A supplier of teaching equipment needs a small computer-controlled milling machine for vocational schools. Students cut plastics, wood, brass and aluminium dry, on an ordinary classroom bench, and watch every axis at work. The supplier adds its own lessons, control software and work-holding, so the machine must fit those.

Beginners will run an axis into its end, or lose the computer in the middle of a cut. Neither may damage the machine. An emergency stop, a power failure or a silent computer must stop all motion. The head must then stay where it is, and only a person at the machine may restart it. Schools repair it themselves with hand tools. It is a middle-priced product: cost matters, but so does a long life in unskilled hands.

| Item | Target or limit |
|---|---|
| Volume | 2,000 a year |
| Travel: left-right, front-back, up-down | at least 120, 40, 70 mm |
| Feed speed, each axis | 5 mm/s |
| Smallest commanded move | 0.01 mm or finer |
| Load on the table | 2 kg |
| Side force at the cutter's tip | 20 N |
| Spindle | 100 W, adjustable up to 20,000 rpm |
| Tool shanks | 1, 1.5, 2, 2.35, 3 and 3.2 mm |
| Table slots for existing work-holding | T-slots, mouth 6, inside 12 x 5 mm |
| Space over full travel, without leads and operator's buttons | 500 wide, 400 deep, 450 mm high |
| Mass | at most 12 kg |
| Supplies | 230 V mains; 24 V 5 A desk supply, plug 5.5 x 2.1 mm |
| Computer | 25-pin parallel port, TTL levels |
| Electrical safety | EN 60204-1 |

---

**1. The stall is the load case, not the cut**

The cutter's tip hangs 93 mm below the middle of the head's slide, so 20 N sideways gives 1.9 N m there. That is little. The largest force comes when a student drives an axis into its end and the motor stalls. I therefore limit the feed force first, and size bearings, nuts and stops for it.

**2. The work moves level, the cutter only up and down**

A portal over a fixed table would be narrower: 120 mm of travel plus a head 67 mm wide and two uprights comes to about 250 mm, plus a motor at one end. But there all three slides carry the cutter, so a little play or bending in any of them reaches it over a long lever. With a cross table, both level slides lie in the 47 mm between the base's top and the table's top, and the head has one slide. The price is width, and the limit of 500 mm allows it.

**3. Getting 134 mm out of a 200 mm table**

The saddle is 70 mm square. If the table's end parts stopped at its edges, travel would be only 100 mm. So the saddle's floor has two bays. The table's end plate runs 23 mm into one and the X drive's nose 11 mm into the other: 100 + 23 + 11 = 134 mm. In Y, a 140 mm guide less the saddle and two 12 mm stop posts leaves 46 mm. In Z, the column's 256 mm holds a 103 mm foot zone, the 78 mm slide, 71 mm of travel and 4 mm to spare. The chip guard's upper edge ends the foot zone and stops the head with the collet nut 14 mm above the table. With a 94 mm zone the nut would come down to 5 mm, and a cutter standing out 12 mm would hit the table. For cutters standing out more than 14 mm, software must limit the stroke.

**4. Guides that a school can adjust**

Ball rails in pairs would mean six rails and twelve carriages, kept free of dust, for a 20 N cut. Instead the Y guide, table and column are aluminium extrusions whose own profile is a 60° dovetail, 56 mm wide. Each axis has one brass gib, set by three M3 screws with locknuts. A hex key and a small spanner take up wear.

**5. One feed drive, three times**

- An M6 x 1 screw turned directly by a 200-step motor moves 1/200 = 0.005 mm a step. At 5 mm/s it turns at 300 rpm.
- Its lead angle is about 3.4°, so friction above tan 3.4° x cos 30° = 0.05 locks it. Dry acetal on steel has 0.15 or more, and the head stays up without a brake. A ball screw would have less backlash, but costs more and gives efficiency that isn't needed.
- The motor gives 0.9 N m at 2 A. At 1.28 A it stalls at about 0.58 N m: 0.58 x 2π / 0.001 x 0.25 efficiency = 910 N. A greased nut, at 0.35, gives about 1.3 kN: stall tests need one. Running force is about 450 N, against 20 N of cutting plus friction and, in Z, the head's weight.
- Two thrust bearings, rated 1.7 kN static, sit on either side of a 4 mm web in each drive block. The coupling and motor carry no thrust.
- Feed nuts are acetal, pressed into the slides. They run on steel with little care and are cheap to replace.

A smaller motor may do, if the gibs' friction allows. The 56 mm frame buys reserve against tight, dry gibs and runs below its rated current, but the three weigh 2.1 kg.

**6. One shaft from collet to fan**

A belt-driven spindle needs its own bearings beside the motor's, and a belt that lasts at 20,000 rpm. I use a hollow-shaft motor and make its shaft the spindle, in two bearings 104 mm apart. The weakest section is the thread relief, 6.8 mm outside and 4.5 mm inside, 33 mm above the cutter's tip: 20 N x 33 mm / 25 mm³ = 26 MPa. Tripled for the relief's sharp corner, that is about 80 MPa in rotating bending; hardened 42CrMo4 endures about 400. At 0.045 N m, a 3 mm cutter has 30 N at its edge. The fan draws air through the housing's side vents and the motor, and blows it out of the cap.

**7. A heavy foot under a long table**

With the table fully right, its motor hangs far outside the base. Motor, block, table and a 2 kg load at its middle tip the machine with about 2 N m; with the load at its right end it is about 4 N m. Cast iron puts weight where it helps: the base, estimated at 3.3 kg, returns 3.3 x 9.81 x 0.065 = 2.1 N m by itself. Guide, column, head and all else that doesn't travel with the table, over 5 kg, add 5 x 9.81 x 0.06 = 2.9 N m, so it stands even without its four bench screws.

**8. Stopping without the computer**

The stop button, a lost supply or missing watchdog pulses drop a holding relay. This cuts the stepper rail and the spindle's mains relay. Only the start button pulls it in again. The holding relay runs on 24 V, so a second relay, across the spindle's fused 230 V, has its contact in the holding relay's circuit. Without it, the feeds would go on when only the 230 V fails, and the spindle would start by itself when it returns. Box, lid and head each have an earth screw. Motor cables hang in free loops and plug into the box; the X and Y switches plug in at their motors and share those cables.

**Making, at 2,000 a year**

- Base: sand-cast iron, milled and painted.
- Y guide, table, column: extruded 6063-T6, milled.
- Saddle, Z slide: sawn from 6061-T6 profile, then milled. Drive blocks: milled from 6061-T6.
- Head housing: die-cast A380, bored. Cap, knob and end plates: injection moulded.
- Lead screws: rolled. Spindle, collets and collet nut: turned, hardened where they grip or run.
- Box and lid: laser-cut, bent steel.
- Bought: steppers, spindle motor, speed control, bearings, couplings, switches, connectors, stop station, fasteners.

**Assembly and service**

1. Dowel and screw the guide to the base. Slide on the saddle with its nuts and gib; fit the Y end plates.
2. Slide on the table and its gib. Fit the X drive, its motor, then the table's end plate.
3. Fit the Y block, then its motor, which covers the block's screws.
4. Build the spindle, put it into the head from above, close the nose and fit the cap.
5. Screw the head to its slide; slide it onto the column; add gib, chip guard, Z drive, motor, box and board.
6. Bolt the column to the base from below. Plug in, close the lid, fit collet and cutter.

Key holes in the blocks reach the coupling screws, so a motor comes off without disturbing its screw.

**Check against the brief**

| Target | Verdict |
|---|---|
| Travel | met: 134, 46, 71 mm |
| Smallest move | met: 0.005 mm, before backlash |
| Feed 5 mm/s | to be tested under load |
| 2 kg on the table | to be tested for sag at the right end |
| 20 N at the cutter | shaft strength met, 80 MPa at the notch against 400; stiffness to be tested |
| Spindle 100 W, 20,000 rpm | motor rated for it; speed under load to be tested |
| Shanks, T-slots, supplies, port | met: six collets, slots 6 and 12 x 5 mm, jack 5.5 x 2.1 mm, 8 outputs and 5 inputs; the motors' draw from the 5 A supply to be measured |
| Space | met without the cutter's guard: about 420 x 325 x 372 mm; with it, to be worked out |
| Mass | estimated 10.9 kg without the leads, the driver board's parts and the cutter's guard; to be weighed with them |
| Surviving a stall at each end | to be tested, above all on the moulded end plates and the thin chip guard that stops the head |
| Stop, head held | provided for the button, a lost 24 V or 230 V supply and a silent computer; to be tested |
| Manual restart | provided after the button, a lost supply and a silent computer. Missed after overheating: the spindle may start again by itself when its motor's thermal cut-out cools |
| EN 60204-1 | missed until that restart is prevented; the rest to be tested |
| Volume | processes chosen for it |
| Middle price | not costed; to be priced before release |
| Long life, school repair | life to be tested; the spindle's bearings are pressed on, so schools need a ready spindle as a spare |

Weak spots that stay open:

- The feed nuts have no backlash adjuster; the control software must compensate. It must also send the watchdog's pulses; whether the supplier's can do both has to be asked.
- With the table fully right, only 47 mm of its dovetail is in the saddle. If it sags too far, up to 14 mm of travel can go.
- Without encoders, lost steps go unnoticed until the next reference run. The supplier's lessons must call for one after every stall.
- The X and Y guides have no bellows. If chips shorten their life, they need wipers.

Two I don't accept:

- The cutter has no guard of its own, which is a need missed. A clear guard round cutter and work must drop the holding relay when opened; its fit in the space and the 1.1 kg left, less the leads and the driver board's parts, and whether the spindle's run-down calls for a lock, have to be worked out.
- The spindle motor's thermal cut-out doesn't drop the holding relay. It must, over two more cores to the head; the thicker cord, its bushings, the cores' way through the head and their insulation from the mains have to be worked out.

Neither change is in the model that follows yet, and I won't release it without both.

design.py (build123d, millimetres) builds the pieces and their assembly, and ends with product, the parts list, where each made piece names the folder of its shop programs. Its other words: bodies: what moves as one, the first standing still; joins: how the copies of a body hold; joints: a tree, each at 0 in the pose drawn; holds_by: the pair that keeps a setting, or hand, or load; stops: copies that meet at the end of a range; couples: gears, screws, belts and cables; followers: pushed along until they touch; cables: drawn only; order: each copy with the way it comes from, and how far; show: about six seconds of the product at work; beside: lies by the product; yearly: how many are made in a year; spec: the ratings, loads, sizes and flows of such a product; drives: what moves each axis; tools: tool points with their payload. Part 1 of 4:

FILE: design.py
"""Benchtop three-axis micro mill with stepper feeds."""

import functools
from math import atan, copysign, cos, radians, sin, sqrt, tan

from build123d import *


# ---------------------------------------------------------------- threads and fits
PITCH = {2: 0.4, 2.5: 0.45, 3: 0.5, 4: 0.7, 5: 0.8, 6: 1.0}  # ISO metric coarse
CLEAR = {2: 2.4, 3: 3.4, 4: 4.5, 5: 5.5}  # ISO 273 medium
SUNK_HEAD = 2.24  # ISO 10642: head across, in diameters
LEAD_IN = 0.3
DRILL_POINT = 118
RUN_OUT = 3  # pitches drilled past a blind thread
DOWEL_D, DOWEL_L, DOWEL_TIGHT, DOWEL_FREE, DOWEL_DEPTH = 4, 10, 3.98, 4.03, 7  # ISO 2338; tight in wrought aluminium, free in the castings and the Z block
DOWEL_SLOT = 5  # the second dowel of a pair stands in a slot, which takes up the error of their pitch

# ---------------------------------------------------------------- where the axes stand, and their travel
TABLE_X = 12
X_RANGE, Y_RANGE, Z_RANGE = (-58, 76), (-27, 19), (-36, 35)

# ---------------------------------------------------------------- dovetails, gibs and feed nuts
DOVE_HALF, DOVE_ANGLE, DOVE_LAND, DOVE_PLAY = 28, 60, 0.5, 0.05
DOVE_SLOPE = 1 / tan(radians(DOVE_ANGLE))
DOVE_DEPTH = {"X": 9, "Y": 8, "Z": 10}
SLIDE_HALF, JAW_GAP = 35, 0.5
GIB_T, GIB_H, GIB_GAP, DIMPLE_D, DIMPLE_DEPTH = 2.5, 7, 0.2, 3.2, 0.5
GIB_L, GIB_PITCH = 68, 29
GIB_DOWN = {"X": 5.2, "Y": 3.7, "Z": 5.2}  # the screws' line below the dovetail's face
GIB_SCREW_L = 12
NUT_SEAT_L, NUT_SEAT_W, NUT_SEAT_R = 16, 14, 2.6  # the oblong seat turns a feed nut's thread along its screw
FEED_NUT_TIGHT, FEED_NUT_FOOT, FEED_NUT_TOP, FEED_NUT_EDGE, FEED_NUT_MOUTH = 0.08, 9.5, 6, 0.3, 7
SCREW_GROOVE_W, SCREW_GROOVE = 8, 4  # room for a lead screw, beside and beyond its axis

# ---------------------------------------------------------------- base
BASE_W, BASE_L, BASE_H, BASE_FRONT, BASE_CORNER = 130, 225, 37, -77, 10
BASE_SKIRT, BASE_DRAFT, BASE_SIDE_IN, BASE_FRONT_IN, BASE_REAR_IN = 5, 2, 16, 7, 12
BASE_WALL, BASE_DECK, BASE_FILLET, CORE_DRAFT = 10, 10, 4, 5
BASE_RIB, BASE_RIB_FOOT, BASE_RIB_R, BASE_RIBS = 7, 8, 2.5, (-4, 54)
BENCH_HOLES = [(x, y) for x in (-56, 56) for y in (-47, 114)]
SCOOP_R, SCOOP_FLOOR, SCOOP_BOSS_R, GUIDE_BOSS_R = 7.5, 8, 14, 8
COLUMN_PAD_Z, COLUMN_PAD_D, COLUMN_SPOT_DEPTH = 24, 11.113, 2  # spot faces under the column's screws

# ---------------------------------------------------------------- Y guide and its end plates
GUIDE_W, GUIDE_L, GUIDE_H, GUIDE_Y = 96, 140, 14, -4
GUIDE_TOP = BASE_H + GUIDE_H
GUIDE_CHANNEL_W, GUIDE_CHANNEL_DEPTH = 18, 10
GUIDE_SCREWS = [(x, y) for x in (-41.5, 41.5) for y in (-27.5, 27.5)]
GUIDE_DOWELS, GUIDE_THREAD, Y_BLOCK_THREAD, PLATE_THREAD = [(0, -56), (0, 56)], 12, 14, 8
Y_SCREW_Z = 50
PLATE_T, PLATE_DRAFT, PLATE_BORE = 4, 1, 6.4
Y_PLATE_SCREW_X, Y_PLATE_SCREW_DOWN = 43.3, 10
Y_PLATE_EDGE = [(48, 12.7), (48, 3), (39, -1), (14, -1), (8, -8)]  # half of it, from the screw's axis, downward
Y_FRONT_EDGE, PLATE_PLAY = [*Y_PLATE_EDGE[:3], (26, -1), (13, -12)], 0.4  # the front one clears the Y block's nose and spacers
Y_STOP_X, Y_STOP_DOWN, Y_STOP_W, Y_STOP_H, Y_STOP_L = 32, 2.5, 3.5, 6, 12

# ---------------------------------------------------------------- saddle
X_SCREW_Z = 65
SADDLE_FLOOR = X_SCREW_Z - GUIDE_TOP
BAY_WIDTHS, BAY_R, BAY_DEPTHS = (44, 28), 3.5, (6, 10)  # bays in the X way's floor, whose ends stop the end plate's lobe and the X block's nose
INDEX_X, INDEX_L, INDEX_DEPTH = -GIB_PITCH / 2, 8, 0.3  # the mark that the ruler is read by
Y_NUT_Y = 19

# ---------------------------------------------------------------- table, ruler and clamps
TABLE_L, TABLE_W, TABLE_H, TABLE_EDGE = 200, 70, 19, 0.5
TABLE_TOP = X_SCREW_Z + TABLE_H
SLOTS, SLOT_MOUTH, SLOT_W, SLOT_H, SLOT_LIP = (-25, 0, 25), 6, 12, 5, 2.5  # T-slots 12 x 6 x 5
TABLE_CHANNEL_W, TABLE_CHANNEL_H, CHANNEL_R, TABLE_SEAT_H = 18, 7, 2, 9.5
TABLE_PLATE_SCREWS = [(-13.5, 4), (13.5, 4)]
TABLE_PLATE_W, NOTCH_PLAY = 72, 0.2
TABLE_PLATE_LOBE = [(6, -5.5), (18, 0)]  # half of it; it meets its stop right under the plate's screws
RULER_L, RULER_W, RULER_T, RULER_X, RULER_Z, RULER_BED = 115, 5, 0.91, -19.5, 13.3, 0.9
RULER_SCREW, RULER_SLOT, RULER_ZERO, RULER_TICKS = 52, 6, -54, 101
TICK_W, TICK_DEPTH, TICK_L = 0.15, 0.3, (1.5, 2.2, 3)  # each millimetre, fifth and tenth
TONGUE_SCREW_Y, TONGUE_SCREW_IN, TONGUE_THREAD = 12.5, 9.5, 7.5
SLOT_NUT_L, SLOT_NUT_W, SLOT_NUT_T = 11, 11.5, 4
CLAMP_L, CLAMP_W, CLAMP_T, CLAMP_BEVEL, CLAMP_NOSE_H = 38, 12, 7, 30, 3.7
CLAMP_NOSE_L = (CLAMP_T - CLAMP_NOSE_H) / tan(radians(CLAMP_BEVEL))
CLAMP_SLOT_L, CLAMP_SLOT_W, CLAMP_STEPS = 16, 5.6, 2
STEP_RUN, STEP_RISE, STEP_COUNT, STEP_FOOT = 1.7, 2.5, 10, 3  # on the top two steps a clamp lies level on work 20.5 thick, with the block's toe clear of the stud
CLAMPS = [(-32, SLOTS[0], -8, 4), (61.5, SLOTS[2], -24, -4)]  # the stud's x and y, the clamp's turn, and its shift along the slot
STUD_L, STUD_NUT_UP = 40, 18.5

# ---------------------------------------------------------------- feed drives; "along" is from the motor's flange, down its shaft
MOTOR_W, MOTOR_L, MOTOR_HOLES, MOTOR_PILOT_D, MOTOR_PILOT_H = 56.4, 54, 47.14, 38.1, 1.6  # NEMA 23, 56 long at most
MOTOR_FLANGE_T, MOTOR_FRONT_L, MOTOR_REAR_L, MOTOR_NOTCH_R, MOTOR_NOTCH_AT = 4.5, 11, 10.5, 6.6, 24.6
MOTOR_SHAFT_D, MOTOR_SHAFT_L, MOTOR_FLAT, MOTOR_FLAT_L = 6.35, 20.6, 2.7, 15
MOTOR_ROOM_D, MOTOR_ROTOR_D, MOTOR_HUB_D, MOTOR_BEARING_D, MOTOR_CAP_WALL = 47, 30, 25, 19, 4
MOTOR_TIE = (15.5, 25.2)
MOTOR_ENTRY_W, MOTOR_ENTRY_OUT, MOTOR_ENTRY_AT, MOTOR_CABLE_D = 16, 9, (-43, -30), 7
MOTOR_ENTRY_Y = MOTOR_W / 2 + MOTOR_ENTRY_OUT / 2
SPACER_D, SPACER_L, MOTOR_SCREW_L, SHORT_MOTOR_SCREW_L, MOTOR_THREAD = 9, 5, 20, 16, 12
PILOT_SEAT_D, PILOT_RING_D, PILOT_RING_GAP = 38.15, 43, 0.2  # a ring on each block centres its motor across the spacers
ROOM_W, ROOM_L, KEY_HOLE_D = 17, 23, 4
COUPLING_D, COUPLING_L, COUPLING_AT, COUPLING_SCREW_L = 16, 20, 10, 5
COUPLING_SCREWS = (COUPLING_AT + 3, COUPLING_AT + COUPLING_L - 2.5)
THRUST_BORE, THRUST_D, THRUST_W, THRUST_WASHER, THRUST_PLAY = 6, 14, 5, 1.4, 0.2  # thrust ball bearings F6-14M, one on each side of the block's web
THRUST_AT, THRUST_WEB, SLEEVE_D, SLEEVE_TIGHT = 38, 4, 9, 0.02  # a bronze sleeve in the web guides the screw
WEB_AT = THRUST_AT + THRUST_W
COLLAR_AT = WEB_AT + THRUST_WEB + THRUST_W
LEAD_D, LEAD_BLANK_D, COLLAR_D, COLLAR_L, LEAD_NECK, LEAD_TIP = 6, 5.35, 10, 2.5, 2, 0.8  # M6 x 1
JOURNAL_D, STUB_D, STUB_L, STUB_FLAT, STUB_FLAT_L, STUB_GAP, LOCK_THREAD_L = 5.97, 4, 7, 1.5, 6, 0.2, 9.5
TAIL_L = COLLAR_AT - (COUPLING_AT + COUPLING_L + STUB_GAP - STUB_L)
NOSE_W, NOSE_R, NOSE_WALL, NOSE_PLAY, NOSE_RUN_OUT = 20, 3, 0.9, 0.1, 4.8  # the X and Y noses are pilots in milled seats of their rails
NOSE_END = COLLAR_AT + COLLAR_L + 0.5
BLOCK_T, Y_BLOCK_T = 20, 40
Y_BLOCK_W, Y_BLOCK_R, Y_BLOCK_SCREWS, Y_BLOCK_SEAT, Y_BLOCK_SCREW_L = 80, 4, [(-19.5, 4.5), (19.5, 4.5)], 10.5, 50
SPACER_SEAT_D, SPACER_SUNK = 9.1, 0.8  # the Y block bears on the guide through two spacers, clear of the end plate
X_BLOCK_BACK, X_BLOCK_DOWN, X_BLOCK_R, TONGUE_L, TONGUE_T, TONGUE_BACK = 38, 31, 3, 19, 10, 34
Z_BLOCK_W, Z_BLOCK_FRONT, Z_BLOCK_BACK, Z_BLOCK_R, Z_BLOCK_SEAT = 72, 34, 28.5, 1.5, 10.5
RELIEF_W, RELIEF_FROM, RELIEF_ROOF, RELIEF_R = 68.4, 18.5, 11, 2.6  # the cap rises into it
CAP_HEAD_ROOM = {4: 8, 5: 9.5}  # counterbores
SWITCH_D, SWITCH_PITCH, SWITCH_L, SWITCH_THREAD, PLUNGER_D, PLUNGER_OUT, PLUNGER_STROKE = 5, 0.5, 24, 8, 2.5, 2, 1.3
SWITCH_LEAD_D, LEAD_PLUG_D, LEAD_PLUG_L, LEAD_PLUG_IN, LEAD_PLUG_AT, LEAD_PLUG_SIDE = 3, 6.5, 10, 4, -37.5, {"X": 1, "Y": -1}
SWITCH_AT = {"X": (32, 8), "Y": (-32, -6.5), "Z": (-32, 14.5)}

# ---------------------------------------------------------------- column, slide and guards
COLUMN_Y, COLUMN_W, COLUMN_D, COLUMN_H, COLUMN_R = 76, 72, 32, 256, 3
CHANNEL_W, COLUMN_CHANNEL, REBATE_W, REBATE_DEPTH, Z_SCREW_IN = 32, 24, 35.4, 1.5, 10
COLUMN_PORTS = [(x, y) for y in (15.5, 27) for x in (-26.5, 26.5)]
COLUMN_DOWELS, TOP_DOWELS, COLUMN_THREAD = [(-10, 28), (10, 28)], [(-20, 28), (20, 28)], 15
GUARD_W, GUARD_H, GUARD_T, GUARD_THREAD = 56, 102.5, 1.52, 5.5
GUARD_SCREWS = [(x, z) for x in (-20.8, 20.8) for z in (18, 29)]  # above the Y guide, where a key reaches them
STRIP_W, STRIP_L, STRIP_T, STRIP_TOP, STRIP_SCREWS, STRIP_THREAD = 34.4, 102, 0.8, 12, [(-5.5, 6), (5.5, 6)], 6.5
SLIDE_T, SLIDE_RIB_W, SLIDE_PAD, SLIDE_BOSS_FROM, SLIDE_BOSS_H, Z_NUT_Z = 11, 20, 0.3, 18, 9.5, 30
CLIP_Y, CLIP_Z, CLIP_W, CLIP_L, CLIP_OUT, CLIP_WALL = 101, (130, 250), 8, 14, 3, 0.9  # for the Z reference switch's lead

# ---------------------------------------------------------------- head; from the spindle's axis, at the housing's underside
SPINDLE_Y, HEAD_Z, HEAD_H, HEAD_FRONT = -3, 176, 78, -24
HEAD_REAR = COLUMN_Y - SLIDE_T - SPINDLE_Y
HEAD_FRONT_HALF, HEAD_REAR_HALF, HEAD_CORNER, HEAD_EDGE, HEAD_DRAFT = 26.8, 33.3, 4.8, 3, 1.1
HEAD_SPLAY = atan((HEAD_REAR_HALF - HEAD_FRONT_HALF) / (HEAD_REAR - HEAD_FRONT))
HEAD_WALL, HEAD_FLOOR, HEAD_FILLET, HEAD_STOCK = 2.6, 3, 1, 0.4
BOSS_D, BOSS_H, BOSS_DRAFT, BOSS_EDGE = 37, 14, 4, 1
MOTOR_SEAT, TUBE_D, WELL_D, WELL_FLOOR, WEB_W, WELL_DRAFT = 4, 24, 31, -8, 6.4, 3
HEAD_SCREWS = [(x, z) for x in (-14.5, 14.5) for z in (14, 64)]
HEAD_DOWELS, HEAD_PAD_W, HEAD_PAD_T, HEAD_SCREW_SEAT = [(-14.5, 39), (14.5, 39)], 8, 5.2, 4.6
CAP_SCREWS = [(-21.8, -19), (21.8, -19), (-28.3, 63.2), (28.3, 63.2)]
CAP_BOSS_R, CAP_POST_R, CAP_THREAD = 3, 3.8, 9
VENT_Y, VENT_Z, VENT_COUNT, VENT_PITCH, VENT_W, VENT_H = 9.5, 61.5, 7, 4.8, 2, 21
BEAD_FROM, BEAD_TO, BEAD_Z, BEAD_W, BEAD_DEPTH = -9, 66, 74.5, 1, 0.4  # the sunk line under the seam, on each side
KNOB_AT, ROCKER_AT, CORD_AT, EARTH_AT = (45, 62.5), (42, 38), (50, 67), (0, 45)
ROCKER_W, ROCKER_H, ROCKER_TABS, POT_BUSH_D, CONTROL_BOARD = 12.7, 19, (7, 10), 7, -HEAD_WALL - 10
POT_TAB_X, POT_TAB_D, POT_TAB_HOLE, POT_BUSH_L = -7.8, 2.8, 3, 3.4  # the potentiometer's tab keeps the speed control from turning
CONTROL_X, CONTROL_Y, TRAY_WALL = (-16, 11), (-42, 9), 1
CHART_W, CHART_H, CHART_T, CHART_R, CHART_Z = 41, 65, 0.3, 2.5, 44
DIAL_FROM, DIAL_TO, DIAL_H, DIAL_T, DIAL_TICKS, DIAL_SWEEP, DIAL_TICK = -13, 20, 22.5, 0.8, 7, 270, (8.9, 10.4)
DIAL_HOLE = 12.5  # the potentiometer's nut bears on the metal inside it
KNOB_D, KNOB_H, KNOB_GAP, KNOB_WALL, KNOB_DRAFT, KNOB_FLUTES, FLUTE_R = 17, 11, 1.3, 1.9, 2, 16, 0.7
KNOB_HUB_D, KNOB_HUB_FROM, POT_SHAFT_D, POT_FLAT = 9.4, 2.8, 6, 1.5  # 6 mm D-shaft
KNOB_PLAY, KNOB_GRIP, KNOB_BORE_DRAFT, KNOB_RIB_R, KNOB_RIBS = 0.2, 0.25, 0.6, 0.5, range(-15, 200, 35)  # crush ribs in its bore
CAP_SKIRT, CAP_H, CAP_WALL, CAP_DRAFT, CAP_SHOULDER_R, CAP_REAR_R, CAP_TOP_R = 18, 56.5, 2, 1.5, 4, 17, 7
DOME_FRONT, DOME_BULGE, DOME_NOSE_HALF, DOME_SIDE_FROM, DOME_REAR, DOME_IN, DOME_CORNER = -19.5, 3, 20, -9, 33, 0.3, 9
CAP_SEATS, CAP_SCREW_L, SCALLOP_R, SCALLOP_DRAFT = (17.5, 17.5, 6, 6), (25, 25, 12, 12), 3.1, 2
CAP_VENT_COUNT, CAP_VENT_PITCH, CAP_VENT_W, CAP_VENT_Z = 7, 3.6, 1.7, (26, 52)

# ---------------------------------------------------------------- spindle
CAN_D, CAN_L, CAN_PILOT_H, CAN_PILOT_BORE, CAN_SCREW_X, CAN_SHIELD, CAN_AIR_D = 36, 95, 8.9, 16.5, 12.5, 7, 5.5
QUILL_D, QUILL_BORE, FAN_D, FAN_H, FAN_BORE = 12, 9.5, 32, 12.5, 4.96
NOSE_BORE, NOSE_BEARING_D, NOSE_BEARING_W, NOSE_RACE = 10, 19, 5, 12.9  # bearing 6800
TAIL_BORE, TAIL_BEARING_D, TAIL_BEARING_W, TAIL_RACE = 5, 16, 5, 8.5  # bearing 625
RACEWAY_W, RACEWAY_DEPTH, BALL_PLAY = 2, 0.4, 0.03  # the balls are drawn as one band
WAVE_BORE, WAVE_D, WAVE_H, WAVE_FREE = 12.6, 15.8, 0.8, 1.6  # it lifts the tail bearing's outer ring, and so preloads both bearings
COVER_D, COVER_T, COVER_HOLE, COVER_PLAY = 31.8, 3.04, 14.6, 0.2
O_RING_BORE, O_RING_CORD, O_RING_ROOM = 16, 1.5, 1.1  # FKM, 80 Shore A; the cover squeezes it, and it holds the nose bearing's outer ring against the motor's pilot
BAFFLE_T, BAFFLE_GAP, BAFFLE_HOLE, BAFFLE_EAR = 0.8, 0.4, 31, 7
BEARING_SEAT = MOTOR_SEAT - CAN_PILOT_H - NOSE_BEARING_W
NOSE_SEAT = BEARING_SEAT - O_RING_ROOM
CAN_TOP = MOTOR_SEAT + CAN_L
TAIL_SEAT, SPINDLE_TOP = CAN_TOP - TAIL_BEARING_W - BEARING_SEAT, CAN_TOP + FAN_H - BEARING_SEAT
BEARING_TIGHT, QUILL_TIGHT, QUILL_FREE, QUILL_GRIP_TO, TAIL_SHOULDER_D = 0.005, 0.015, 0.02, 30, 7.5
SPINDLE_D, SPINDLE_NECK_L, SPINDLE_FLAT_FROM, SPINDLE_BORE_L = 12.2, 0.5, 4.6, 16.5
SPINDLE_COLLAR_D, SPINDLE_BODY_L, SPINDLE_L = 14, 11.1, 26.6
SPINDLE_THREAD, SPINDLE_PITCH, SPINDLE_RELIEF_D, SPINDLE_RELIEF_L = 8, 0.75, 6.8, 1.5  # M8 x 0.75
COLLET_BORE, CONE_MOUTH, CONE_ANGLE, TIP_ANGLE = 4.5, 5.8, 15, 30
COLLET_D, COLLET_HEAD_D, COLLET_TIP_D, COLLET_L, COLLET_LAND = 4.44, 6.4, 4.4, 15, 1.9
COLLET_BACK_BORE, COLLET_GRIP_L, SLIT_W, SLIT_L, SLIT_SAW_D, SLIT_PAST = 3.3, 5, 0.4, 7, 20, 0.2
COLLET_SHANKS = (1, 1.5, 2, 2.35, 3.2)  # the spare ones
CUTTER_D, CUTTER_L, CUTTER_OUT, CUTTER_FLUTE_L = 3, 30, 12, 8
COLLET_MOUTH = 0.2  # the bore's lead-in
NUT_D, NUT_NECK_D, NUT_TIP_D, NUT_AF, NUT_L, NUT_CONE_L, NUT_HEX_L = 11.5, 10.5, 7.5, 10, 17, 5, 4.5
NUT_CORE_D, NUT_MOUTH_D, NUT_THREAD_L, NUT_BELOW = 7.3, 5, 12.5, 5.5
COLLET_CONE_L = (COLLET_HEAD_D - COLLET_D) / 2 / tan(radians(CONE_ANGLE))
COLLET_TIP_L = (COLLET_HEAD_D - COLLET_TIP_D) / 2 / tan(radians(TIP_ANGLE))
COLLET_OUT = (COLLET_HEAD_D - CONE_MOUTH) / 2 / tan(radians(CONE_ANGLE)) + COLLET_LAND + COLLET_TIP_L
SPANNER_L, SPANNER_HEAD_D, SPANNER_W, SPANNER_T, SPANNER_GAP = 75, 21, 10, 1.9, 10.2

# ---------------------------------------------------------------- driver box
BOX_LEFT, BOX_W, BOX_BOTTOM, BOX_H, BOX_D, SHEET_T, BEND_R, CORNER_GAP = -45, 115, 52, 201, 32, 1.21, 1.21, 0.3
BOX_X, BOX_Y, BOX_Z = BOX_LEFT + BOX_W / 2, COLUMN_Y + COLUMN_D, BOX_BOTTOM + BOX_H / 2
BOX_MID = BOX_D / 2
BOX_SCREWS = [(x, z) for x in (-10, 10) for z in (75, 240)]
BOX_EARTH, LUG_L, LUG_T, LUG_H, TOOTHED_T = (48.5, 79), 13, 0.8, 3.6, 0.5
MAINS_EARTH, LID_EARTH = (48.5, 60), (-22, 66)
LID_SCREWS, LID_SCREW_Y, LID_LIP, LID_PLAY, CLINCH_HOLE = (-40, 40), 22, 16, 0.25, 4.2
LID_VENTS, LID_VENT_L, LID_VENT_W, LID_VENT_PITCH, LID_VENT_COUNT = (-22, 22), 32, 3, 8, 10
LID_VENT_Z, LID_INLET_Z, LID_INLET_COUNT = 38, -80, 4  # air comes in low and leaves high
MOTOR_SOCKETS, SWITCH_SOCKET_Z, SPINDLE_CORD_Z = (174.5, 133, 216), 104, 128
JACK_Z, JACK_D, JACK_L = 74, 8, 13
PROBE_SOCKET_Z, MAINS_CORD_Z, BUSH_D, CORD_D, STOP_CORD_D, SWITCH_CABLE_D = 92, 66, 10, 6, 4.5, 4
LID_CORDS = {"control": (37, 116), "stop": (45, 72)}  # x and z
D_SUB = {15: (39.2, 33.3, 24.6, 27.4), 9: (30.8, 25, 16.3, 19.2)}  # IEC 60807: flange, screws, shell, and the hood's body
SHELL_H, SHELL_L, SHELL_SLANT, CUT_OUT_PLAY, HOOD_T, HOOD_L, HOOD_EAR = 7.9, 5, 10, 1, 15, 30, 8
HOOD_SCREW_AT, HOOD_SCREW_IN, HOOD_TAPER = 15.5, 6.4, 9
BOARD_EDGES, BOARD_H, BOARD_T, BOARD_X, BOARD_Z, STANDOFF_L = (-33, 40), 150, 1.6, 23, 165, 6
BOARD_HOLES = [(-25.5, 63), (-25.5, -13), (26, 66), (27, -13), (-8, -70)]  # the first two stand clear of the column, and are screwed from the front
TERMINALS = {"X": (-19, 9.5), "Y": (-19, -32), "Z": (-19, 51), "control": (-15, -49), "supply": (-22, -74), "probe": (-21, -59),
             "stop": (39, 55), "switch": (37, -2), "mains": (13, -74), "spindle": (39, -37)}  # the connectors' mouths
TERMINAL_UP, PLUG_IN, CONTROL_PLUG_H, SUPPLY_PITCH, MAINS_PITCH = 3.5, 5, 9, 3.5, 7.5
STATION_AT, STATION_W, STATION_L, STATION_H, STATION_CORD_Z = (265, -100), 48, 80, 40, 14  # the stop station stands on the bench at the operator's right hand
STOP_Y, START_Y, BUTTON_D, BUTTON_IN = -16, 22, 16, 26

# ---------------------------------------------------------------- the three drives' frames: z along the shaft, y toward the bench or the operator
X_FLANGE = TABLE_X + TABLE_L / 2 + BLOCK_T + SPACER_L
Y_GUIDE_AT = SPACER_L + Y_BLOCK_T + SPACER_L - SPACER_SUNK
Y_FLANGE = GUIDE_Y - GUIDE_L / 2 - Y_GUIDE_AT
Z_FLANGE = BASE_H + COLUMN_H + BLOCK_T + SPACER_L
DRIVE = {"X": Plane((X_FLANGE, 0, X_SCREW_Z), (0, 1, 0), (-1, 0, 0)),
         "Y": Plane((0, Y_FLANGE, Y_SCREW_Z), (1, 0, 0), (0, 1, 0)),
         "Z": Plane((0, COLUMN_Y + Z_SCREW_IN, Z_FLANGE), (1, 0, 0), (0, 0, -1))}
BLOCK_FACE = {"X": SPACER_L + BLOCK_T, "Y": SPACER_L + Y_BLOCK_T, "Z": SPACER_L + BLOCK_T}
LEAD_L = {"X": BLOCK_FACE["X"] + TABLE_L + PLATE_T - COLLAR_AT, "Y": Y_GUIDE_AT + GUIDE_L + PLATE_T - COLLAR_AT}
SLIDE_STOP = {"X": X_FLANGE + X_RANGE[0] - SLIDE_HALF, "Y": Y_GUIDE_AT + Y_STOP_L, "Z": Z_FLANGE - (HEAD_Z + HEAD_H + Z_RANGE[1])}
BAY_ENDS = (TABLE_X - TABLE_L / 2 + X_RANGE[1], X_FLANGE + X_RANGE[0] - NOSE_END)
SLIDE_BOSS = (SLIDE_BOSS_FROM, HEAD_H + SLIDE_STOP["Z"] - NOSE_END)
MOTOR_TURN, SCREW_TURN = {"X": 0, "Y": 0, "Z": 180}, {"X": -90, "Y": 90, "Z": 180}
MOTOR_SCREWS = [(x * MOTOR_HOLES / 2, y * MOTOR_HOLES / 2) for x in (-1, 1) for y in (-1, 1)]
Z_BLOCK_SCREWS, Z_BLOCK_DOWELS = ([(x, Z_SCREW_IN - y) for x, y in places] for places in (COLUMN_PORTS[:2], TOP_DOWELS))

UP, DOWN, LEFT, RIGHT, FRONT, BACK = (0, 0, 1), (0, 0, -1), (-1, 0, 0), (1, 0, 0), (0, -1, 0), (0, 1, 0)
ORIGIN, ON_BASE = (0, 0, 0), (Align.CENTER, Align.CENTER, Align.MIN)


# ================================================================ features
def facing(normal, points):
    """Places on a face that looks along normal."""
    return [Location(Plane(point, z_dir=normal)) for point in points]


def outline(points, plane=Plane.XY, radius=0):
    """A closed polygon, its corners rounded to radius."""
    area = sum(a[0] * b[1] - a[1] * b[0] for a, b in zip(points, [*points[1:], points[0]]))
    with BuildSketch(plane) as sketch:
        Polygon(*(points if area > 0 else points[::-1]), align=None)
        if radius:
            fillet(sketch.vertices(), radius)
    return sketch.sketch


def mirrored(half):
    """A symmetric outline from its right half."""
    return [*half, *((-x, y) for x, y in reversed(half))]


def turned(points):
    """The body that a half section (radius, height) sweeps about z."""
    return Solid.revolve(Face(Wire.make_polygon([(r, 0, z) for r, z in points])), 360, Axis.Z)


def bar(x, y, z, mode=Mode.ADD):
    """A block between the given limits."""
    with Locations((sum(x) / 2, sum(y) / 2, sum(z) / 2)):
        Box(abs(x[1] - x[0]), abs(y[1] - y[0]), abs(z[1] - z[0]), mode=mode)


def drum(d, z0, z1, mode=Mode.ADD):
    """A cylinder about z."""
    with Locations((0, 0, min(z0, z1))):
        Cylinder(d / 2, abs(z1 - z0), align=ON_BASE, mode=mode)


def hole(d, depth, mouth=0, flat=False):
    """A drilled hole at each place, with a chamfer or countersink of that size at its mouth."""
    point = 0 if flat else d / 2 / tan(radians(DRILL_POINT / 2))
    rim = [(d / 2 + mouth, 0), (d / 2, -mouth)] if mouth else [(d / 2, 0)]
    add(turned([(0, 0), *rim, (d / 2, -depth), (0, -depth - point)]), mode=Mode.SUBTRACT)


def tapped(m, depth):
    """A blind thread at each place."""
    hole(m - PITCH[m], depth + RUN_OUT * PITCH[m])
    hole(m, depth, flat=True)


def countersunk(m, depth):
    """A clearance hole for an ISO 10642 screw at each place."""
    hole(CLEAR[m], depth, mouth=(SUNK_HEAD * m - CLEAR[m]) / 2, flat=True)


def dowel_slot(place, turn=0):
    """The seat of a pair's second dowel, on the face at place"""
    with BuildSketch(Plane(place)) as slot:
        SlotOverall(DOWEL_SLOT, DOWEL_FREE, rotation=turn)
    return slot.sketch


def rounded(plane, length, width, radius):
    """The outline of a milled pocket."""
    with BuildSketch(plane) as sketch:
        RectangleRounded(length, width, radius)
    return sketch.sketch


def nut_seat(plane):
    return rounded(plane, NUT_SEAT_L, NUT_SEAT_W, NUT_SEAT_R)


def nose_seat(plane, reach):
    """The pilot's seat in a rail's end, along the plane's x"""
    return rounded(plane, 2 * (reach + NOSE_RUN_OUT), NOSE_W, NOSE_RUN_OUT)


def dovetail(depth, stock=0):
    """Right half of a rail, from its face (height 0) down to its root."""
    edge = DOVE_HALF - DOVE_LAND * DOVE_SLOPE
    return [(edge, stock), (edge, -DOVE_LAND + stock / DOVE_SLOPE), (DOVE_HALF - depth * DOVE_SLOPE + stock, -depth)]


def dovetail_way(depth, stock=0):
    """The room in a slide for its rail, with the gib on the negative side."""
    fixed, gib = DOVE_HALF + DOVE_PLAY - stock, DOVE_HALF + DOVE_PLAY + GIB_T + GIB_GAP - stock
    roof = DOVE_PLAY - stock
    return [(fixed + roof * DOVE_SLOPE, roof), (-gib - roof * DOVE_SLOPE, roof), (-gib + depth * DOVE_SLOPE, -depth), (fixed - depth * DOVE_SLOPE, -depth)]


def t_slot(y, top, play=0):
    mouth, wide, lip, floor = SLOT_MOUTH / 2 + play, SLOT_W / 2 + play, top - SLOT_LIP + play, top - SLOT_LIP - SLOT_H - play
    return [(y + u, v) for u, v in mirrored([(mouth, top + 1), (mouth, lip), (wide, lip), (wide, floor)])]


# ================================================================ base and Y axis
def base_section(z, inset=0):
    """The base's outline at height z."""
    skirt = min(z, BASE_SKIRT) * tan(radians(BASE_DRAFT)) + inset
    slope = max(z - BASE_SKIRT, 0) / (BASE_H - BASE_SKIRT)
    front, rear = BASE_FRONT + skirt + slope * BASE_FRONT_IN, BASE_FRONT + BASE_L - skirt - slope * BASE_REAR_IN
    with BuildSketch(Plane.XY.offset(z)) as sketch:
        with Locations((0, (front + rear) / 2)):
            RectangleRounded(BASE_W - 2 * (skirt + slope * BASE_SIDE_IN), rear - front, BASE_CORNER)
    return sketch.sketch


def base_skin(stock=0):
    """The outside, with a scoop at each bench hole."""
    lean = tan(radians(CORE_DRAFT))
    with BuildPart() as skin:
        loft([base_section(z) for z in (-stock, BASE_SKIRT, BASE_H + stock)], ruled=True)
        with Locations(*BENCH_HOLES):
            add(turned([(0, SCOOP_FLOOR), (SCOOP_R - 1, SCOOP_FLOOR), (SCOOP_R, SCOOP_FLOOR + 1), (SCOOP_R + BASE_H * lean, SCOOP_FLOOR + BASE_H), (0, SCOOP_FLOOR + BASE_H)]), mode=Mode.SUBTRACT)
    return skin.part


def base_room():
    """The hollow underneath, less its ribs, its bosses and the column's pad"""
    roof, lean, pad = BASE_H - BASE_DECK, tan(radians(CORE_DRAFT)), COLUMN_PAD_Z - COLUMN_SPOT_DEPTH
    with BuildPart() as room:
        loft([base_section(-BASE_SKIRT, BASE_WALL - 1), base_section(roof, BASE_WALL)], ruled=True)
        fillet(room.edges().group_by(Axis.Z)[-1], BASE_FILLET)
        with Locations(*BENCH_HOLES):
            add(turned([(0, -BASE_DECK), (SCOOP_BOSS_R - BASE_DECK * lean, -BASE_DECK), (SCOOP_BOSS_R + BASE_H * lean, BASE_H), (0, BASE_H)]), mode=Mode.SUBTRACT)
        with Locations(*[(x, y + GUIDE_Y) for x, y in GUIDE_SCREWS]):
            add(turned([(0, 2 * BASE_RIB_FOOT), (GUIDE_BOSS_R, 2 * BASE_RIB_FOOT), (GUIDE_BOSS_R + 2, BASE_H), (0, BASE_H)]), mode=Mode.SUBTRACT)
        for y, half, foot in (*((y, BASE_RIB / 2, BASE_RIB_FOOT) for y in BASE_RIBS), (COLUMN_Y + COLUMN_D / 2 + 5, COLUMN_D / 2, pad)):
            root = half + (roof - foot) * lean
            with BuildSketch(Plane.YZ) as rib:
                add(outline([(y + u, v) for u, v in mirrored([(half, foot), (root, roof), (root + BASE_FILLET, roof), (root + BASE_FILLET, BASE_H)])]))
                fillet([v for v in rib.vertices() if v.Y < BASE_H - 1 and abs(v.X - y) < root + 1], BASE_RIB_R)
            extrude(amount=BASE_W, both=True, mode=Mode.SUBTRACT)
    return room.part


def base_dowels():
    """The places of the two reamed holes, and the two slots."""
    guide, column = ([(x, y + shift, BASE_H) for x, y in pair] for pair, shift in ((GUIDE_DOWELS, GUIDE_Y), (COLUMN_DOWELS, COLUMN_Y)))
    return [guide[0], column[0]], [dowel_slot(Pos(guide[1]), 90), dowel_slot(Pos(column[1]))]


def make_base():
    holes, slots = base_dowels()
    with BuildPart() as base:
        add(base_skin())
        add(base_room(), mode=Mode.SUBTRACT)
        with Locations(*[(x, y, SCOOP_FLOOR) for x, y in BENCH_HOLES]):
            hole(CLEAR[5], SCOOP_FLOOR)
        with Locations(*[(x, y + GUIDE_Y, BASE_H) for x, y in GUIDE_SCREWS]):
            tapped(4, GUIDE_THREAD)
        with Locations(*holes):
            hole(DOWEL_FREE, BASE_H - COLUMN_PAD_Z + 2, LEAD_IN, flat=True)
        for slot in slots:
            extrude(slot, -DOWEL_DEPTH, mode=Mode.SUBTRACT)
        with Locations(*[(x, y + COLUMN_Y, 0) for x, y in COLUMN_PORTS]):
            drum(COLUMN_PAD_D, 0, COLUMN_PAD_Z, Mode.SUBTRACT)
            drum(CLEAR[5], 0, BASE_H, Mode.SUBTRACT)
    return base.part


def guide_section(stock=0):
    """The extruded profile; x across, y up from the dovetail's face."""
    half = [(GUIDE_CHANNEL_W / 2, -GUIDE_CHANNEL_DEPTH), (GUIDE_CHANNEL_W / 2, stock), *dovetail(DOVE_DEPTH["Y"], stock),
            (GUIDE_W / 2, -DOVE_DEPTH["Y"]), (GUIDE_W / 2, -GUIDE_H - stock)]
    return mirrored(half)


def guide_seat():
    """The floor of the seat for the Y block's nose."""
    return nose_seat(Plane((0, -GUIDE_L / 2, Y_SCREW_Z - GUIDE_TOP - ROOM_W / 2 - NOSE_WALL), BACK, UP), NOSE_END - Y_GUIDE_AT)


def make_y_guide():
    axis = Y_SCREW_Z - GUIDE_TOP
    with BuildPart() as guide:
        extrude(outline(guide_section(), Plane.XZ), GUIDE_L / 2, both=True)
        extrude(guide_seat(), GUIDE_H, mode=Mode.SUBTRACT)
        with Locations(*[(x, y, -DOVE_DEPTH["Y"]) for x, y in GUIDE_SCREWS]):
            hole(CLEAR[4], GUIDE_H)
        with Locations(*facing(DOWN, [(x, y, -GUIDE_H) for x, y in GUIDE_DOWELS])):
            hole(DOWEL_TIGHT, GUIDE_H, LEAD_IN)
        for end in (-1, 1):
            with Locations(*facing((0, end, 0), [(x, end * GUIDE_L / 2, axis - Y_PLATE_SCREW_DOWN) for x in (-Y_PLATE_SCREW_X, Y_PLATE_SCREW_X)])):
                tapped(3, PLATE_THREAD)
            with Locations(*facing((0, end, 0), [(x, end * GUIDE_L / 2, axis - down) for x, down in Y_BLOCK_SCREWS])):
                tapped(4, Y_BLOCK_THREAD)
    return guide.part


def y_plate(edge, bores):
    """A plate on the guide's end; its two posts stop the saddle."""
    with BuildPart() as plate:
        extrude(outline(mirrored(edge), radius=1.5), PLATE_T, taper=PLATE_DRAFT)
        with BuildSketch(Plane.XY.offset(PLATE_T)):
            with Locations((-Y_STOP_X, Y_STOP_DOWN), (Y_STOP_X, Y_STOP_DOWN)):
                RectangleRounded(Y_STOP_W, Y_STOP_H, 1)
        extrude(amount=Y_STOP_L, taper=PLATE_DRAFT)
        for x, y, d in (*bores, *((x, Y_PLATE_SCREW_DOWN, CLEAR[3]) for x in (-Y_PLATE_SCREW_X, Y_PLATE_SCREW_X))):
            with Locations((x, y)):
                Cone(d / 2, d / 2 + PLATE_T * tan(radians(PLATE_DRAFT)), PLATE_T, align=ON_BASE, mode=Mode.SUBTRACT)
    return plate.part


def make_y_end_plate():
    """Guides the screw's end."""
    return y_plate(Y_PLATE_EDGE, [(0, 0, PLATE_BORE), *((x, y, CLEAR[4]) for x, y in Y_BLOCK_SCREWS)])


def make_y_front_plate():
    """The Y block's nose and spacers pass through it."""
    with BuildPart() as plate:
        add(y_plate(Y_FRONT_EDGE, [(x, y, SPACER_D + PLATE_PLAY) for x, y in Y_BLOCK_SCREWS]))
        extrude(nose(PLATE_PLAY), PLATE_T, taper=-PLATE_DRAFT, mode=Mode.SUBTRACT)
    return plate.part


def saddle_pockets():
    """The floors of the X nut's seat and of the two bays, and the roof of the Y nut's seat"""
    bays = [rounded(Plane((end + side * SLIDE_HALF / 2, 0, SADDLE_FLOOR - depth), RIGHT, UP), SLIDE_HALF, width, BAY_R)
            for side, end, width, depth in zip((-1, 1), BAY_ENDS, BAY_WIDTHS, BAY_DEPTHS)]
    return nut_seat(Plane.XY.offset(SADDLE_FLOOR - FEED_NUT_FOOT)), *bays, nut_seat(Plane((0, Y_NUT_Y, Y_SCREW_Z - GUIDE_TOP + FEED_NUT_FOOT), BACK, DOWN))


def make_saddle():
    """Runs on the Y guide and carries the table's dovetail across it. Its origin is on the guide's face."""
    y_axis, top = Y_SCREW_Z - GUIDE_TOP, SADDLE_FLOOR + DOVE_DEPTH["X"] - JAW_GAP
    with BuildPart() as saddle:
        bar((-SLIDE_HALF, SLIDE_HALF), (-SLIDE_HALF, SLIDE_HALF), (JAW_GAP - DOVE_DEPTH["Y"], top))
        extrude(outline(dovetail_way(DOVE_DEPTH["Y"]), Plane.XZ), SLIDE_HALF, both=True, mode=Mode.SUBTRACT)
        extrude(outline([(u, SADDLE_FLOOR - v) for u, v in dovetail_way(DOVE_DEPTH["X"])], Plane.YZ), SLIDE_HALF, both=True, mode=Mode.SUBTRACT)
        bar((-SCREW_GROOVE_W / 2, SCREW_GROOVE_W / 2), (-SLIDE_HALF, SLIDE_HALF), (0, y_axis + SCREW_GROOVE), Mode.SUBTRACT)
        bar((-SLIDE_HALF, SLIDE_HALF), (-SCREW_GROOVE_W / 2, SCREW_GROOVE_W / 2), (SADDLE_FLOOR - SCREW_GROOVE, top), Mode.SUBTRACT)
        for pocket in saddle_pockets():
            extrude(pocket, SADDLE_FLOOR, mode=Mode.SUBTRACT)
        with Locations(*facing(LEFT, [(-SLIDE_HALF, k * GIB_PITCH, -GIB_DOWN["Y"]) for k in (-1, 0, 1)]),
                       *facing(FRONT, [(k * GIB_PITCH, -SLIDE_HALF, SADDLE_FLOOR + GIB_DOWN["X"]) for k in (-1, 0, 1)])):
            hole(3, GIB_SCREW_L, flat=True)
        groove = [(INDEX_X - INDEX_DEPTH, -SLIDE_HALF), (INDEX_X + INDEX_DEPTH, -SLIDE_HALF), (INDEX_X, INDEX_DEPTH - SLIDE_HALF)]
        extrude(outline(groove, Plane.XY.offset(top)), INDEX_L, DOWN, mode=Mode.SUBTRACT)
    return saddle.part


def gib_section():
    lean = GIB_H / 2 * DOVE_SLOPE
    return [(-lean, -GIB_H / 2), (GIB_T - lean, -GIB_H / 2), (GIB_T + lean, GIB_H / 2), (lean, GIB_H / 2)]


def make_gib():
    """A brass strip that three screws, seated in its dimples, set against the rail"""
    with BuildPart() as gib:
        extrude(outline(gib_section()), GIB_L / 2, both=True)
        with Locations(*facing(RIGHT, [(2 * GIB_T, 0, k * GIB_PITCH) for k in (-1, 0, 1)])):
            hole(DIMPLE_D, GIB_T + DIMPLE_DEPTH, flat=True)
    return gib.part


def feed_nut_plan():
    return rounded(Plane.XY.offset(-FEED_NUT_FOOT), NUT_SEAT_L + FEED_NUT_TIGHT, NUT_SEAT_W + FEED_NUT_TIGHT, NUT_SEAT_R + FEED_NUT_TIGHT / 2)


def make_feed_nut():
    """Acetal, tapped M6 x 1 along its length and countersunk for the screw's tip"""
    end = (NUT_SEAT_L + FEED_NUT_TIGHT) / 2
    with BuildPart() as nut:
        extrude(feed_nut_plan(), FEED_NUT_FOOT + FEED_NUT_TOP)
        chamfer(nut.edges().group_by(Axis.Z)[0], FEED_NUT_EDGE)
        with Locations(*facing(LEFT, [(-end, 0, 0)]), *facing(RIGHT, [(end, 0, 0)])):
            hole(LEAD_D, end + 1, (FEED_NUT_MOUTH - LEAD_D) / 2, flat=True)
    return nut.part


# ================================================================ table
def table_section(stock=0):
    """The extruded profile without its T-slots; x across, y up from the dovetail's face."""
    edge, top, groove = TABLE_W / 2, TABLE_H + stock, RULER_W / 2 + 0.1
    half = [(TABLE_CHANNEL_W / 2 - 1, TABLE_CHANNEL_H), (TABLE_CHANNEL_W / 2, TABLE_CHANNEL_H - 1), (TABLE_CHANNEL_W / 2, -stock), *((u, -v) for u, v in dovetail(DOVE_DEPTH["X"], stock)),
            (edge - TABLE_EDGE, DOVE_DEPTH["X"]), (edge, DOVE_DEPTH["X"] + TABLE_EDGE), (edge, TABLE_H - TABLE_EDGE), (edge - TABLE_EDGE - stock, top)]
    front = [(-u, v) for u, v in reversed(half)]
    bed = [(-edge, RULER_Z + groove), (RULER_BED - edge, RULER_Z + groove), (RULER_BED - edge, RULER_Z - groove), (-edge, RULER_Z - groove)]
    return [*half, *front[:2], *bed, *front[2:]]


def table_seat():
    """The roof of the seat for the X block's nose."""
    return nose_seat(Plane((TABLE_L / 2, 0, TABLE_SEAT_H), RIGHT, DOWN), NOSE_END - BLOCK_FACE["X"])


def make_table():
    with BuildPart() as table:
        extrude(outline(table_section(), Plane.YZ), TABLE_L / 2, both=True)
        for y in SLOTS:
            extrude(outline(t_slot(y, TABLE_H), Plane.YZ), TABLE_L / 2, both=True, mode=Mode.SUBTRACT)
        extrude(table_seat(), TABLE_SEAT_H, mode=Mode.SUBTRACT)
        with Locations(*[(TABLE_L / 2 - TONGUE_SCREW_IN, y, TABLE_H) for y in (-TONGUE_SCREW_Y, TONGUE_SCREW_Y)]):
            tapped(4, TONGUE_THREAD)
        with Locations(*facing(LEFT, [(-TABLE_L / 2, y, z) for y, z in TABLE_PLATE_SCREWS])):
            tapped(3, PLATE_THREAD)
        with Locations(*facing(FRONT, [(RULER_X + RULER_SCREW, -TABLE_W / 2, RULER_Z)])):
            hole(2, TABLE_W / 2 + SLOTS[0], flat=True)
    return table.part


def make_table_end_plate():
    """Closes the table's left end, guides the screw and stops in the saddle's bay. The T-slots run out through it."""
    edge, flank, shoulder = TABLE_PLATE_W / 2, DOVE_HALF - PLATE_PLAY, DOVE_DEPTH["X"] + NOTCH_PLAY
    # Its lower corners follow the dovetail, so that it runs in between the saddle's jaws for the last of the table's travel
    corner = [(flank, NOTCH_PLAY), (flank - shoulder * DOVE_SLOPE, shoulder), (edge, shoulder)]
    with BuildSketch() as face:
        add(outline(mirrored([*((y, z + NOTCH_PLAY) for y, z in TABLE_PLATE_LOBE), *corner, (edge, TABLE_H)]), radius=0.5))
        for y in SLOTS:
            add(outline(t_slot(y, TABLE_H, NOTCH_PLAY)), mode=Mode.SUBTRACT)
    with BuildPart() as plate:
        extrude(face.sketch, PLATE_T, taper=PLATE_DRAFT)
        for x, y, d in ((0, 0, PLATE_BORE), *((x, y, CLEAR[3]) for x, y in TABLE_PLATE_SCREWS)):
            with Locations((x, y)):
                Cone(d / 2, d / 2 + PLATE_T * tan(radians(PLATE_DRAFT)), PLATE_T, align=ON_BASE, mode=Mode.SUBTRACT)
    return plate.part


def ruler_ticks():
    """Each tick's place and length."""
    return [(RULER_ZERO + k, TICK_L[(k % 5 == 0) + (k % 10 == 0)]) for k in range(RULER_TICKS)]


def make_ruler():
    with BuildPart() as ruler:
        with BuildSketch():
            Rectangle(RULER_L, RULER_W)
            with Locations((RULER_SCREW, 0)):
                SlotOverall(RULER_SLOT, CLEAR[2], mode=Mode.SUBTRACT)
        extrude(amount=RULER_T)
        with BuildSketch(Plane.XY.offset(RULER_T)):
            for length in TICK_L:
                with Locations(*[(x, (length - RULER_W) / 2) for x, tick in ruler_ticks() if tick == length]):
                    Rectangle(TICK_W, length)
        extrude(amount=-TICK_DEPTH, mode=Mode.SUBTRACT)
    return ruler.part


def make_slot_nut():
    with BuildPart() as nut:
        Box(SLOT_NUT_L, SLOT_NUT_W, SLOT_NUT_T, align=ON_BASE)
        with Locations((0, 0, SLOT_NUT_T)):
            hole(5, SLOT_NUT_T, flat=True)
    return nut.part


def clamp_side():
    """A bevelled nose at one end, and a heel stepped to suit the step block at the other."""
    heel = [(CLAMP_L / 2 - (CLAMP_STEPS - k - j) * STEP_RUN, (k + 1) * STEP_RISE) for k in range(CLAMP_STEPS) for j in (0, 1)]
    return [(-CLAMP_L / 2, 0), (CLAMP_L / 2 - CLAMP_STEPS * STEP_RUN, 0), *heel, (CLAMP_L / 2, CLAMP_T), (CLAMP_NOSE_L - CLAMP_L / 2, CLAMP_T), (-CLAMP_L / 2, CLAMP_NOSE_H)]


def make_clamp():
    with BuildPart() as clamp:
        extrude(outline(clamp_side(), Plane.YZ), CLAMP_W / 2, both=True)
        with BuildSketch():
            SlotOverall(CLAMP_SLOT_L, CLAMP_SLOT_W, rotation=90)
        extrude(amount=CLAMP_T, mode=Mode.SUBTRACT)
    return clamp.part


def make_step_block():
    """Props a clamp's heel."""
    stairs = [((k + j) * STEP_RUN, STEP_FOOT + k * STEP_RISE) for k in range(STEP_COUNT) for j in (0, 1)]
    with BuildPart() as block:
        extrude(outline([(STEP_COUNT * STEP_RUN, 0), (0, 0), *stairs], Plane.YZ), CLAMP_W / 2, both=True)
    return block.part


def spanner_outline():
    with BuildSketch() as sketch:
        Circle(SPANNER_HEAD_D / 2)
        with Locations((0, (SPANNER_L - SPANNER_HEAD_D / 2) / 2)):
            SlotOverall(SPANNER_L - SPANNER_HEAD_D / 2, SPANNER_W, rotation=90)
        fillet(sketch.vertices().filter_by_position(Axis.Y, SPANNER_W / 2, SPANNER_HEAD_D / 2), SPANNER_W)
        with Locations((0, 3 - SPANNER_HEAD_D / 2)):
            RectangleRounded(SPANNER_GAP, SPANNER_HEAD_D, 3, mode=Mode.SUBTRACT)
        fillet(sketch.vertices().sort_by(Axis.Y)[:2], 0.8)
    return sketch.sketch


def make_spanner():
    """One turns the collet nut, the other holds the spindle by its flats."""
    with BuildPart() as spanner:
        extrude(spanner_outline(), SPANNER_T)
    return spanner.part

# ================================================================ feed drives
def coupling_room():
    """It opens the nose on the side that faces its rail, and leaves a wall on the side that a finger could reach"""
    with BuildSketch() as room:
        with Locations((0, (ROOM_W - ROOM_L) / 2)):
            SlotOverall(ROOM_L, ROOM_W, rotation=90)
    return room.sketch


def drive_seats(axis):
    """What the three blocks share: the nose, the motor's seat, the coupling's room, the web between the thrust bearings' cups, and the reference switch's thread"""
    add_nose(axis)
    drum(PILOT_RING_D, PILOT_RING_GAP, SPACER_L)
    with Locations(*facing(DOWN, [(0, 0, PILOT_RING_GAP)])):
        hole(PILOT_SEAT_D, SPACER_L - PILOT_RING_GAP, LEAD_IN, flat=True)
    with Locations(*facing(DOWN, [(x, y, SPACER_L) for x, y in MOTOR_SCREWS])):
        tapped(4, MOTOR_THREAD)
    extrude(coupling_room(), THRUST_AT, mode=Mode.SUBTRACT)
    drum(THRUST_D + THRUST_PLAY, THRUST_AT, WEB_AT, Mode.SUBTRACT)
    with Locations((0, 0, NOSE_END)):
        hole(THRUST_D + THRUST_PLAY, NOSE_END - WEB_AT - THRUST_WEB, LEAD_IN, flat=True)
        hole(SLEEVE_D, NOSE_END - WEB_AT, flat=True)
    with Locations((*SWITCH_AT[axis], BLOCK_FACE[axis])):
        hole(SWITCH_D, BLOCK_FACE[axis], flat=True)
    with Locations(*facing(DOWN, [(*SWITCH_AT[axis], SPACER_L)])):
        hole(CLEAR[5], BLOCK_FACE[axis] - SPACER_L - SWITCH_THREAD)


def nose(play=0):
    """The bearing housing that reaches into a rail's channel"""
    with BuildSketch() as sketch:
        with Locations((0, NOSE_WALL / 2)):
            RectangleRounded(NOSE_W - NOSE_PLAY + 2 * play, ROOM_W + NOSE_WALL + 2 * play, NOSE_R + play)
    return sketch.sketch


def add_nose(axis):
    with BuildPart(mode=Mode.PRIVATE) as boss:
        extrude(Pos(0, 0, BLOCK_FACE[axis]) * nose(), NOSE_END - BLOCK_FACE[axis])
        chamfer(boss.edges().group_by(Axis.Z)[-1], LEAD_IN)
    add(boss.part)


def x_block_sections():
    """The block's outline, and that of the tongue that lies on the table."""
    sections = []
    for back, down in ((X_BLOCK_BACK, X_BLOCK_DOWN), (TONGUE_BACK, -TABLE_H)):
        with BuildSketch() as sketch:
            with Locations((-TABLE_W / 2, -TABLE_H - TONGUE_T)):
                Rectangle(back + TABLE_W / 2, down + TABLE_H + TONGUE_T, align=Align.MIN)
            fillet(sketch.vertices().group_by(Axis.Y)[0].sort_by(Axis.X)[0], X_BLOCK_R)
        sections.append(sketch.sketch)
    return sections


def make_x_block():
    top, face = -TABLE_H - TONGUE_T, BLOCK_FACE["X"]
    body, tongue = x_block_sections()
    with BuildPart() as block:
        extrude(Pos(0, 0, SPACER_L) * body, BLOCK_T)
        extrude(Pos(0, 0, face) * tongue, TONGUE_L)
        drive_seats("X")
        with Locations(*facing(FRONT, [(x, top, face + TONGUE_SCREW_IN) for x in (-TONGUE_SCREW_Y, TONGUE_SCREW_Y)])):
            countersunk(4, TONGUE_T)
        with Locations(*facing(RIGHT, [(X_BLOCK_BACK, 0, along) for along in COUPLING_SCREWS])):  # for the coupling's key
            hole(KEY_HOLE_D, X_BLOCK_BACK)
    return block.part


def make_y_block():
    face = BLOCK_FACE["Y"]
    with BuildPart() as block:
        with BuildSketch(Plane.XY.offset(SPACER_L)):
            RectangleRounded(Y_BLOCK_W, Y_BLOCK_W, Y_BLOCK_R)
        extrude(amount=Y_BLOCK_T)
        with Locations(*[(x, y, face) for x, y in Y_BLOCK_SCREWS]):
            hole(SPACER_SEAT_D, SPACER_SUNK, flat=True)
        drive_seats("Y")
        with Locations(*facing(DOWN, [(x, y, 0) for x, y in Y_BLOCK_SCREWS])):
            hole(CAP_HEAD_ROOM[4], Y_BLOCK_SEAT, flat=True)
            hole(CLEAR[4], face)
        with Locations(*facing(LEFT, [(-Y_BLOCK_W / 2, 0, along) for along in COUPLING_SCREWS])):  # for the coupling's key
            hole(KEY_HOLE_D, Y_BLOCK_W / 2)
    return block.part


def z_block_sections():
    """The block's outline, and that of the relief in its underside."""
    with BuildSketch() as body:
        with Locations((0, (Z_BLOCK_FRONT - Z_BLOCK_BACK) / 2)):
            RectangleRounded(Z_BLOCK_W, Z_BLOCK_FRONT + Z_BLOCK_BACK, Z_BLOCK_R)
    with BuildSketch() as relief:
        with Locations((0, RELIEF_FROM)):
            RectangleRounded(RELIEF_W, Z_BLOCK_FRONT - RELIEF_FROM + 2 * RELIEF_R, RELIEF_R, align=(Align.CENTER, Align.MIN))
    return body.sketch, relief.sketch


def make_z_block():
    face = BLOCK_FACE["Z"]
    body, relief = z_block_sections()
    with BuildPart() as block:
        extrude(Pos(0, 0, SPACER_L) * body, BLOCK_T)
        extrude(Pos(0, 0, RELIEF_ROOF) * relief, face - RELIEF_ROOF, mode=Mode.SUBTRACT)
        drive_seats("Z")
        first, second = ((x, y, face) for x, y in Z_BLOCK_DOWELS)
        with Locations(first):
            hole(DOWEL_FREE, DOWEL_DEPTH, LEAD_IN)
        extrude(dowel_slot(Pos(second)), -DOWEL_DEPTH, mode=Mode.SUBTRACT)
        with Locations(*facing(DOWN, [(x, y, SPACER_L) for x, y in Z_BLOCK_SCREWS])):
            hole(CAP_HEAD_ROOM[5], Z_BLOCK_SEAT - SPACER_L, flat=True)
            hole(CLEAR[5], BLOCK_T)
        with Locations(*facing(FRONT, [(0, -Z_BLOCK_BACK, COUPLING_SCREWS[0])])):  # for the coupling's key
            hole(KEY_HOLE_D, Z_BLOCK_BACK)
    return block.part


def make_thrust_race():
    """A thrust bearing's housing washer with the balls in their cage; the shaft washer lies on top"""
    with BuildPart() as race:
        drum(THRUST_D, 0, THRUST_WASHER)
        drum(THRUST_D - 1, 0, THRUST_W - THRUST_WASHER)
        drum(THRUST_BORE + THRUST_PLAY, 0, THRUST_W, Mode.SUBTRACT)
    return race.part


def tail_profile():
    """A lead screw's driven end, from its stub up to the collar."""
    step, journal = STUB_L - TAIL_L, JOURNAL_D / 2
    return [(STUB_D / 2 - LEAD_IN, -TAIL_L), (STUB_D / 2, LEAD_IN - TAIL_L), (STUB_D / 2, step), (journal, step + LEAD_TIP), (journal, 0)]


def make_lead_screw(axis):
    """Rolled M6 x 1, with a collar, a journal, a thread for the bearings' nut and a flatted stub. Its origin is on the collar's face."""
    end, neck = LEAD_L[axis], COLLAR_L + LEAD_NECK
    with BuildPart() as screw:
        revolve(outline([(0, -TAIL_L), *tail_profile(), (COLLAR_D / 2, 0), (COLLAR_D / 2, COLLAR_L), (LEAD_BLANK_D / 2, COLLAR_L), (LEAD_BLANK_D / 2, neck), (LEAD_D / 2, neck),
                         (LEAD_D / 2, end - LEAD_TIP), (LEAD_D / 2 - LEAD_TIP, end), (0, end)], Plane.XZ), Axis.Z)
        bar((-STUB_D, STUB_D), (STUB_FLAT, STUB_D), (-TAIL_L, STUB_FLAT_L - TAIL_L), Mode.SUBTRACT)
    return screw.part


def make_motor_spacer():
    with BuildPart() as spacer:
        drum(SPACER_D, 0, SPACER_L)
        chamfer(spacer.edges().filter_by(GeomType.CIRCLE), LEAD_IN)
        drum(CLEAR[4], 0, SPACER_L, Mode.SUBTRACT)
    return spacer.part


def stepper_section():
    with BuildSketch() as sketch:
        Rectangle(MOTOR_W, MOTOR_W)
        with GridLocations(2 * MOTOR_NOTCH_AT, 2 * MOTOR_NOTCH_AT, 2, 2):
            Circle(MOTOR_NOTCH_R, mode=Mode.SUBTRACT)
        fillet(sketch.vertices(), 1.2)
    return sketch.sketch


def tie_screws(z, normal):
    """The four screws that draw a stepper's caps together."""
    x, y = MOTOR_TIE
    return facing(normal, [(x, y, z), (-y, x, z), (-x, -y, z), (y, -x, z)])


def stepper_hub(inner, outer):
    """A cap's room for the coils, round the hub with its ball bearing"""
    floor = outer + (MOTOR_CAP_WALL if inner > outer else -MOTOR_CAP_WALL)
    add(turned([(MOTOR_HUB_D / 2, inner), (MOTOR_ROOM_D / 2, inner), (MOTOR_ROOM_D / 2, floor), (MOTOR_HUB_D / 2, floor)]), mode=Mode.SUBTRACT)
    drum(MOTOR_BEARING_D, inner - 0.5, inner + 0.5, Mode.SUBTRACT)
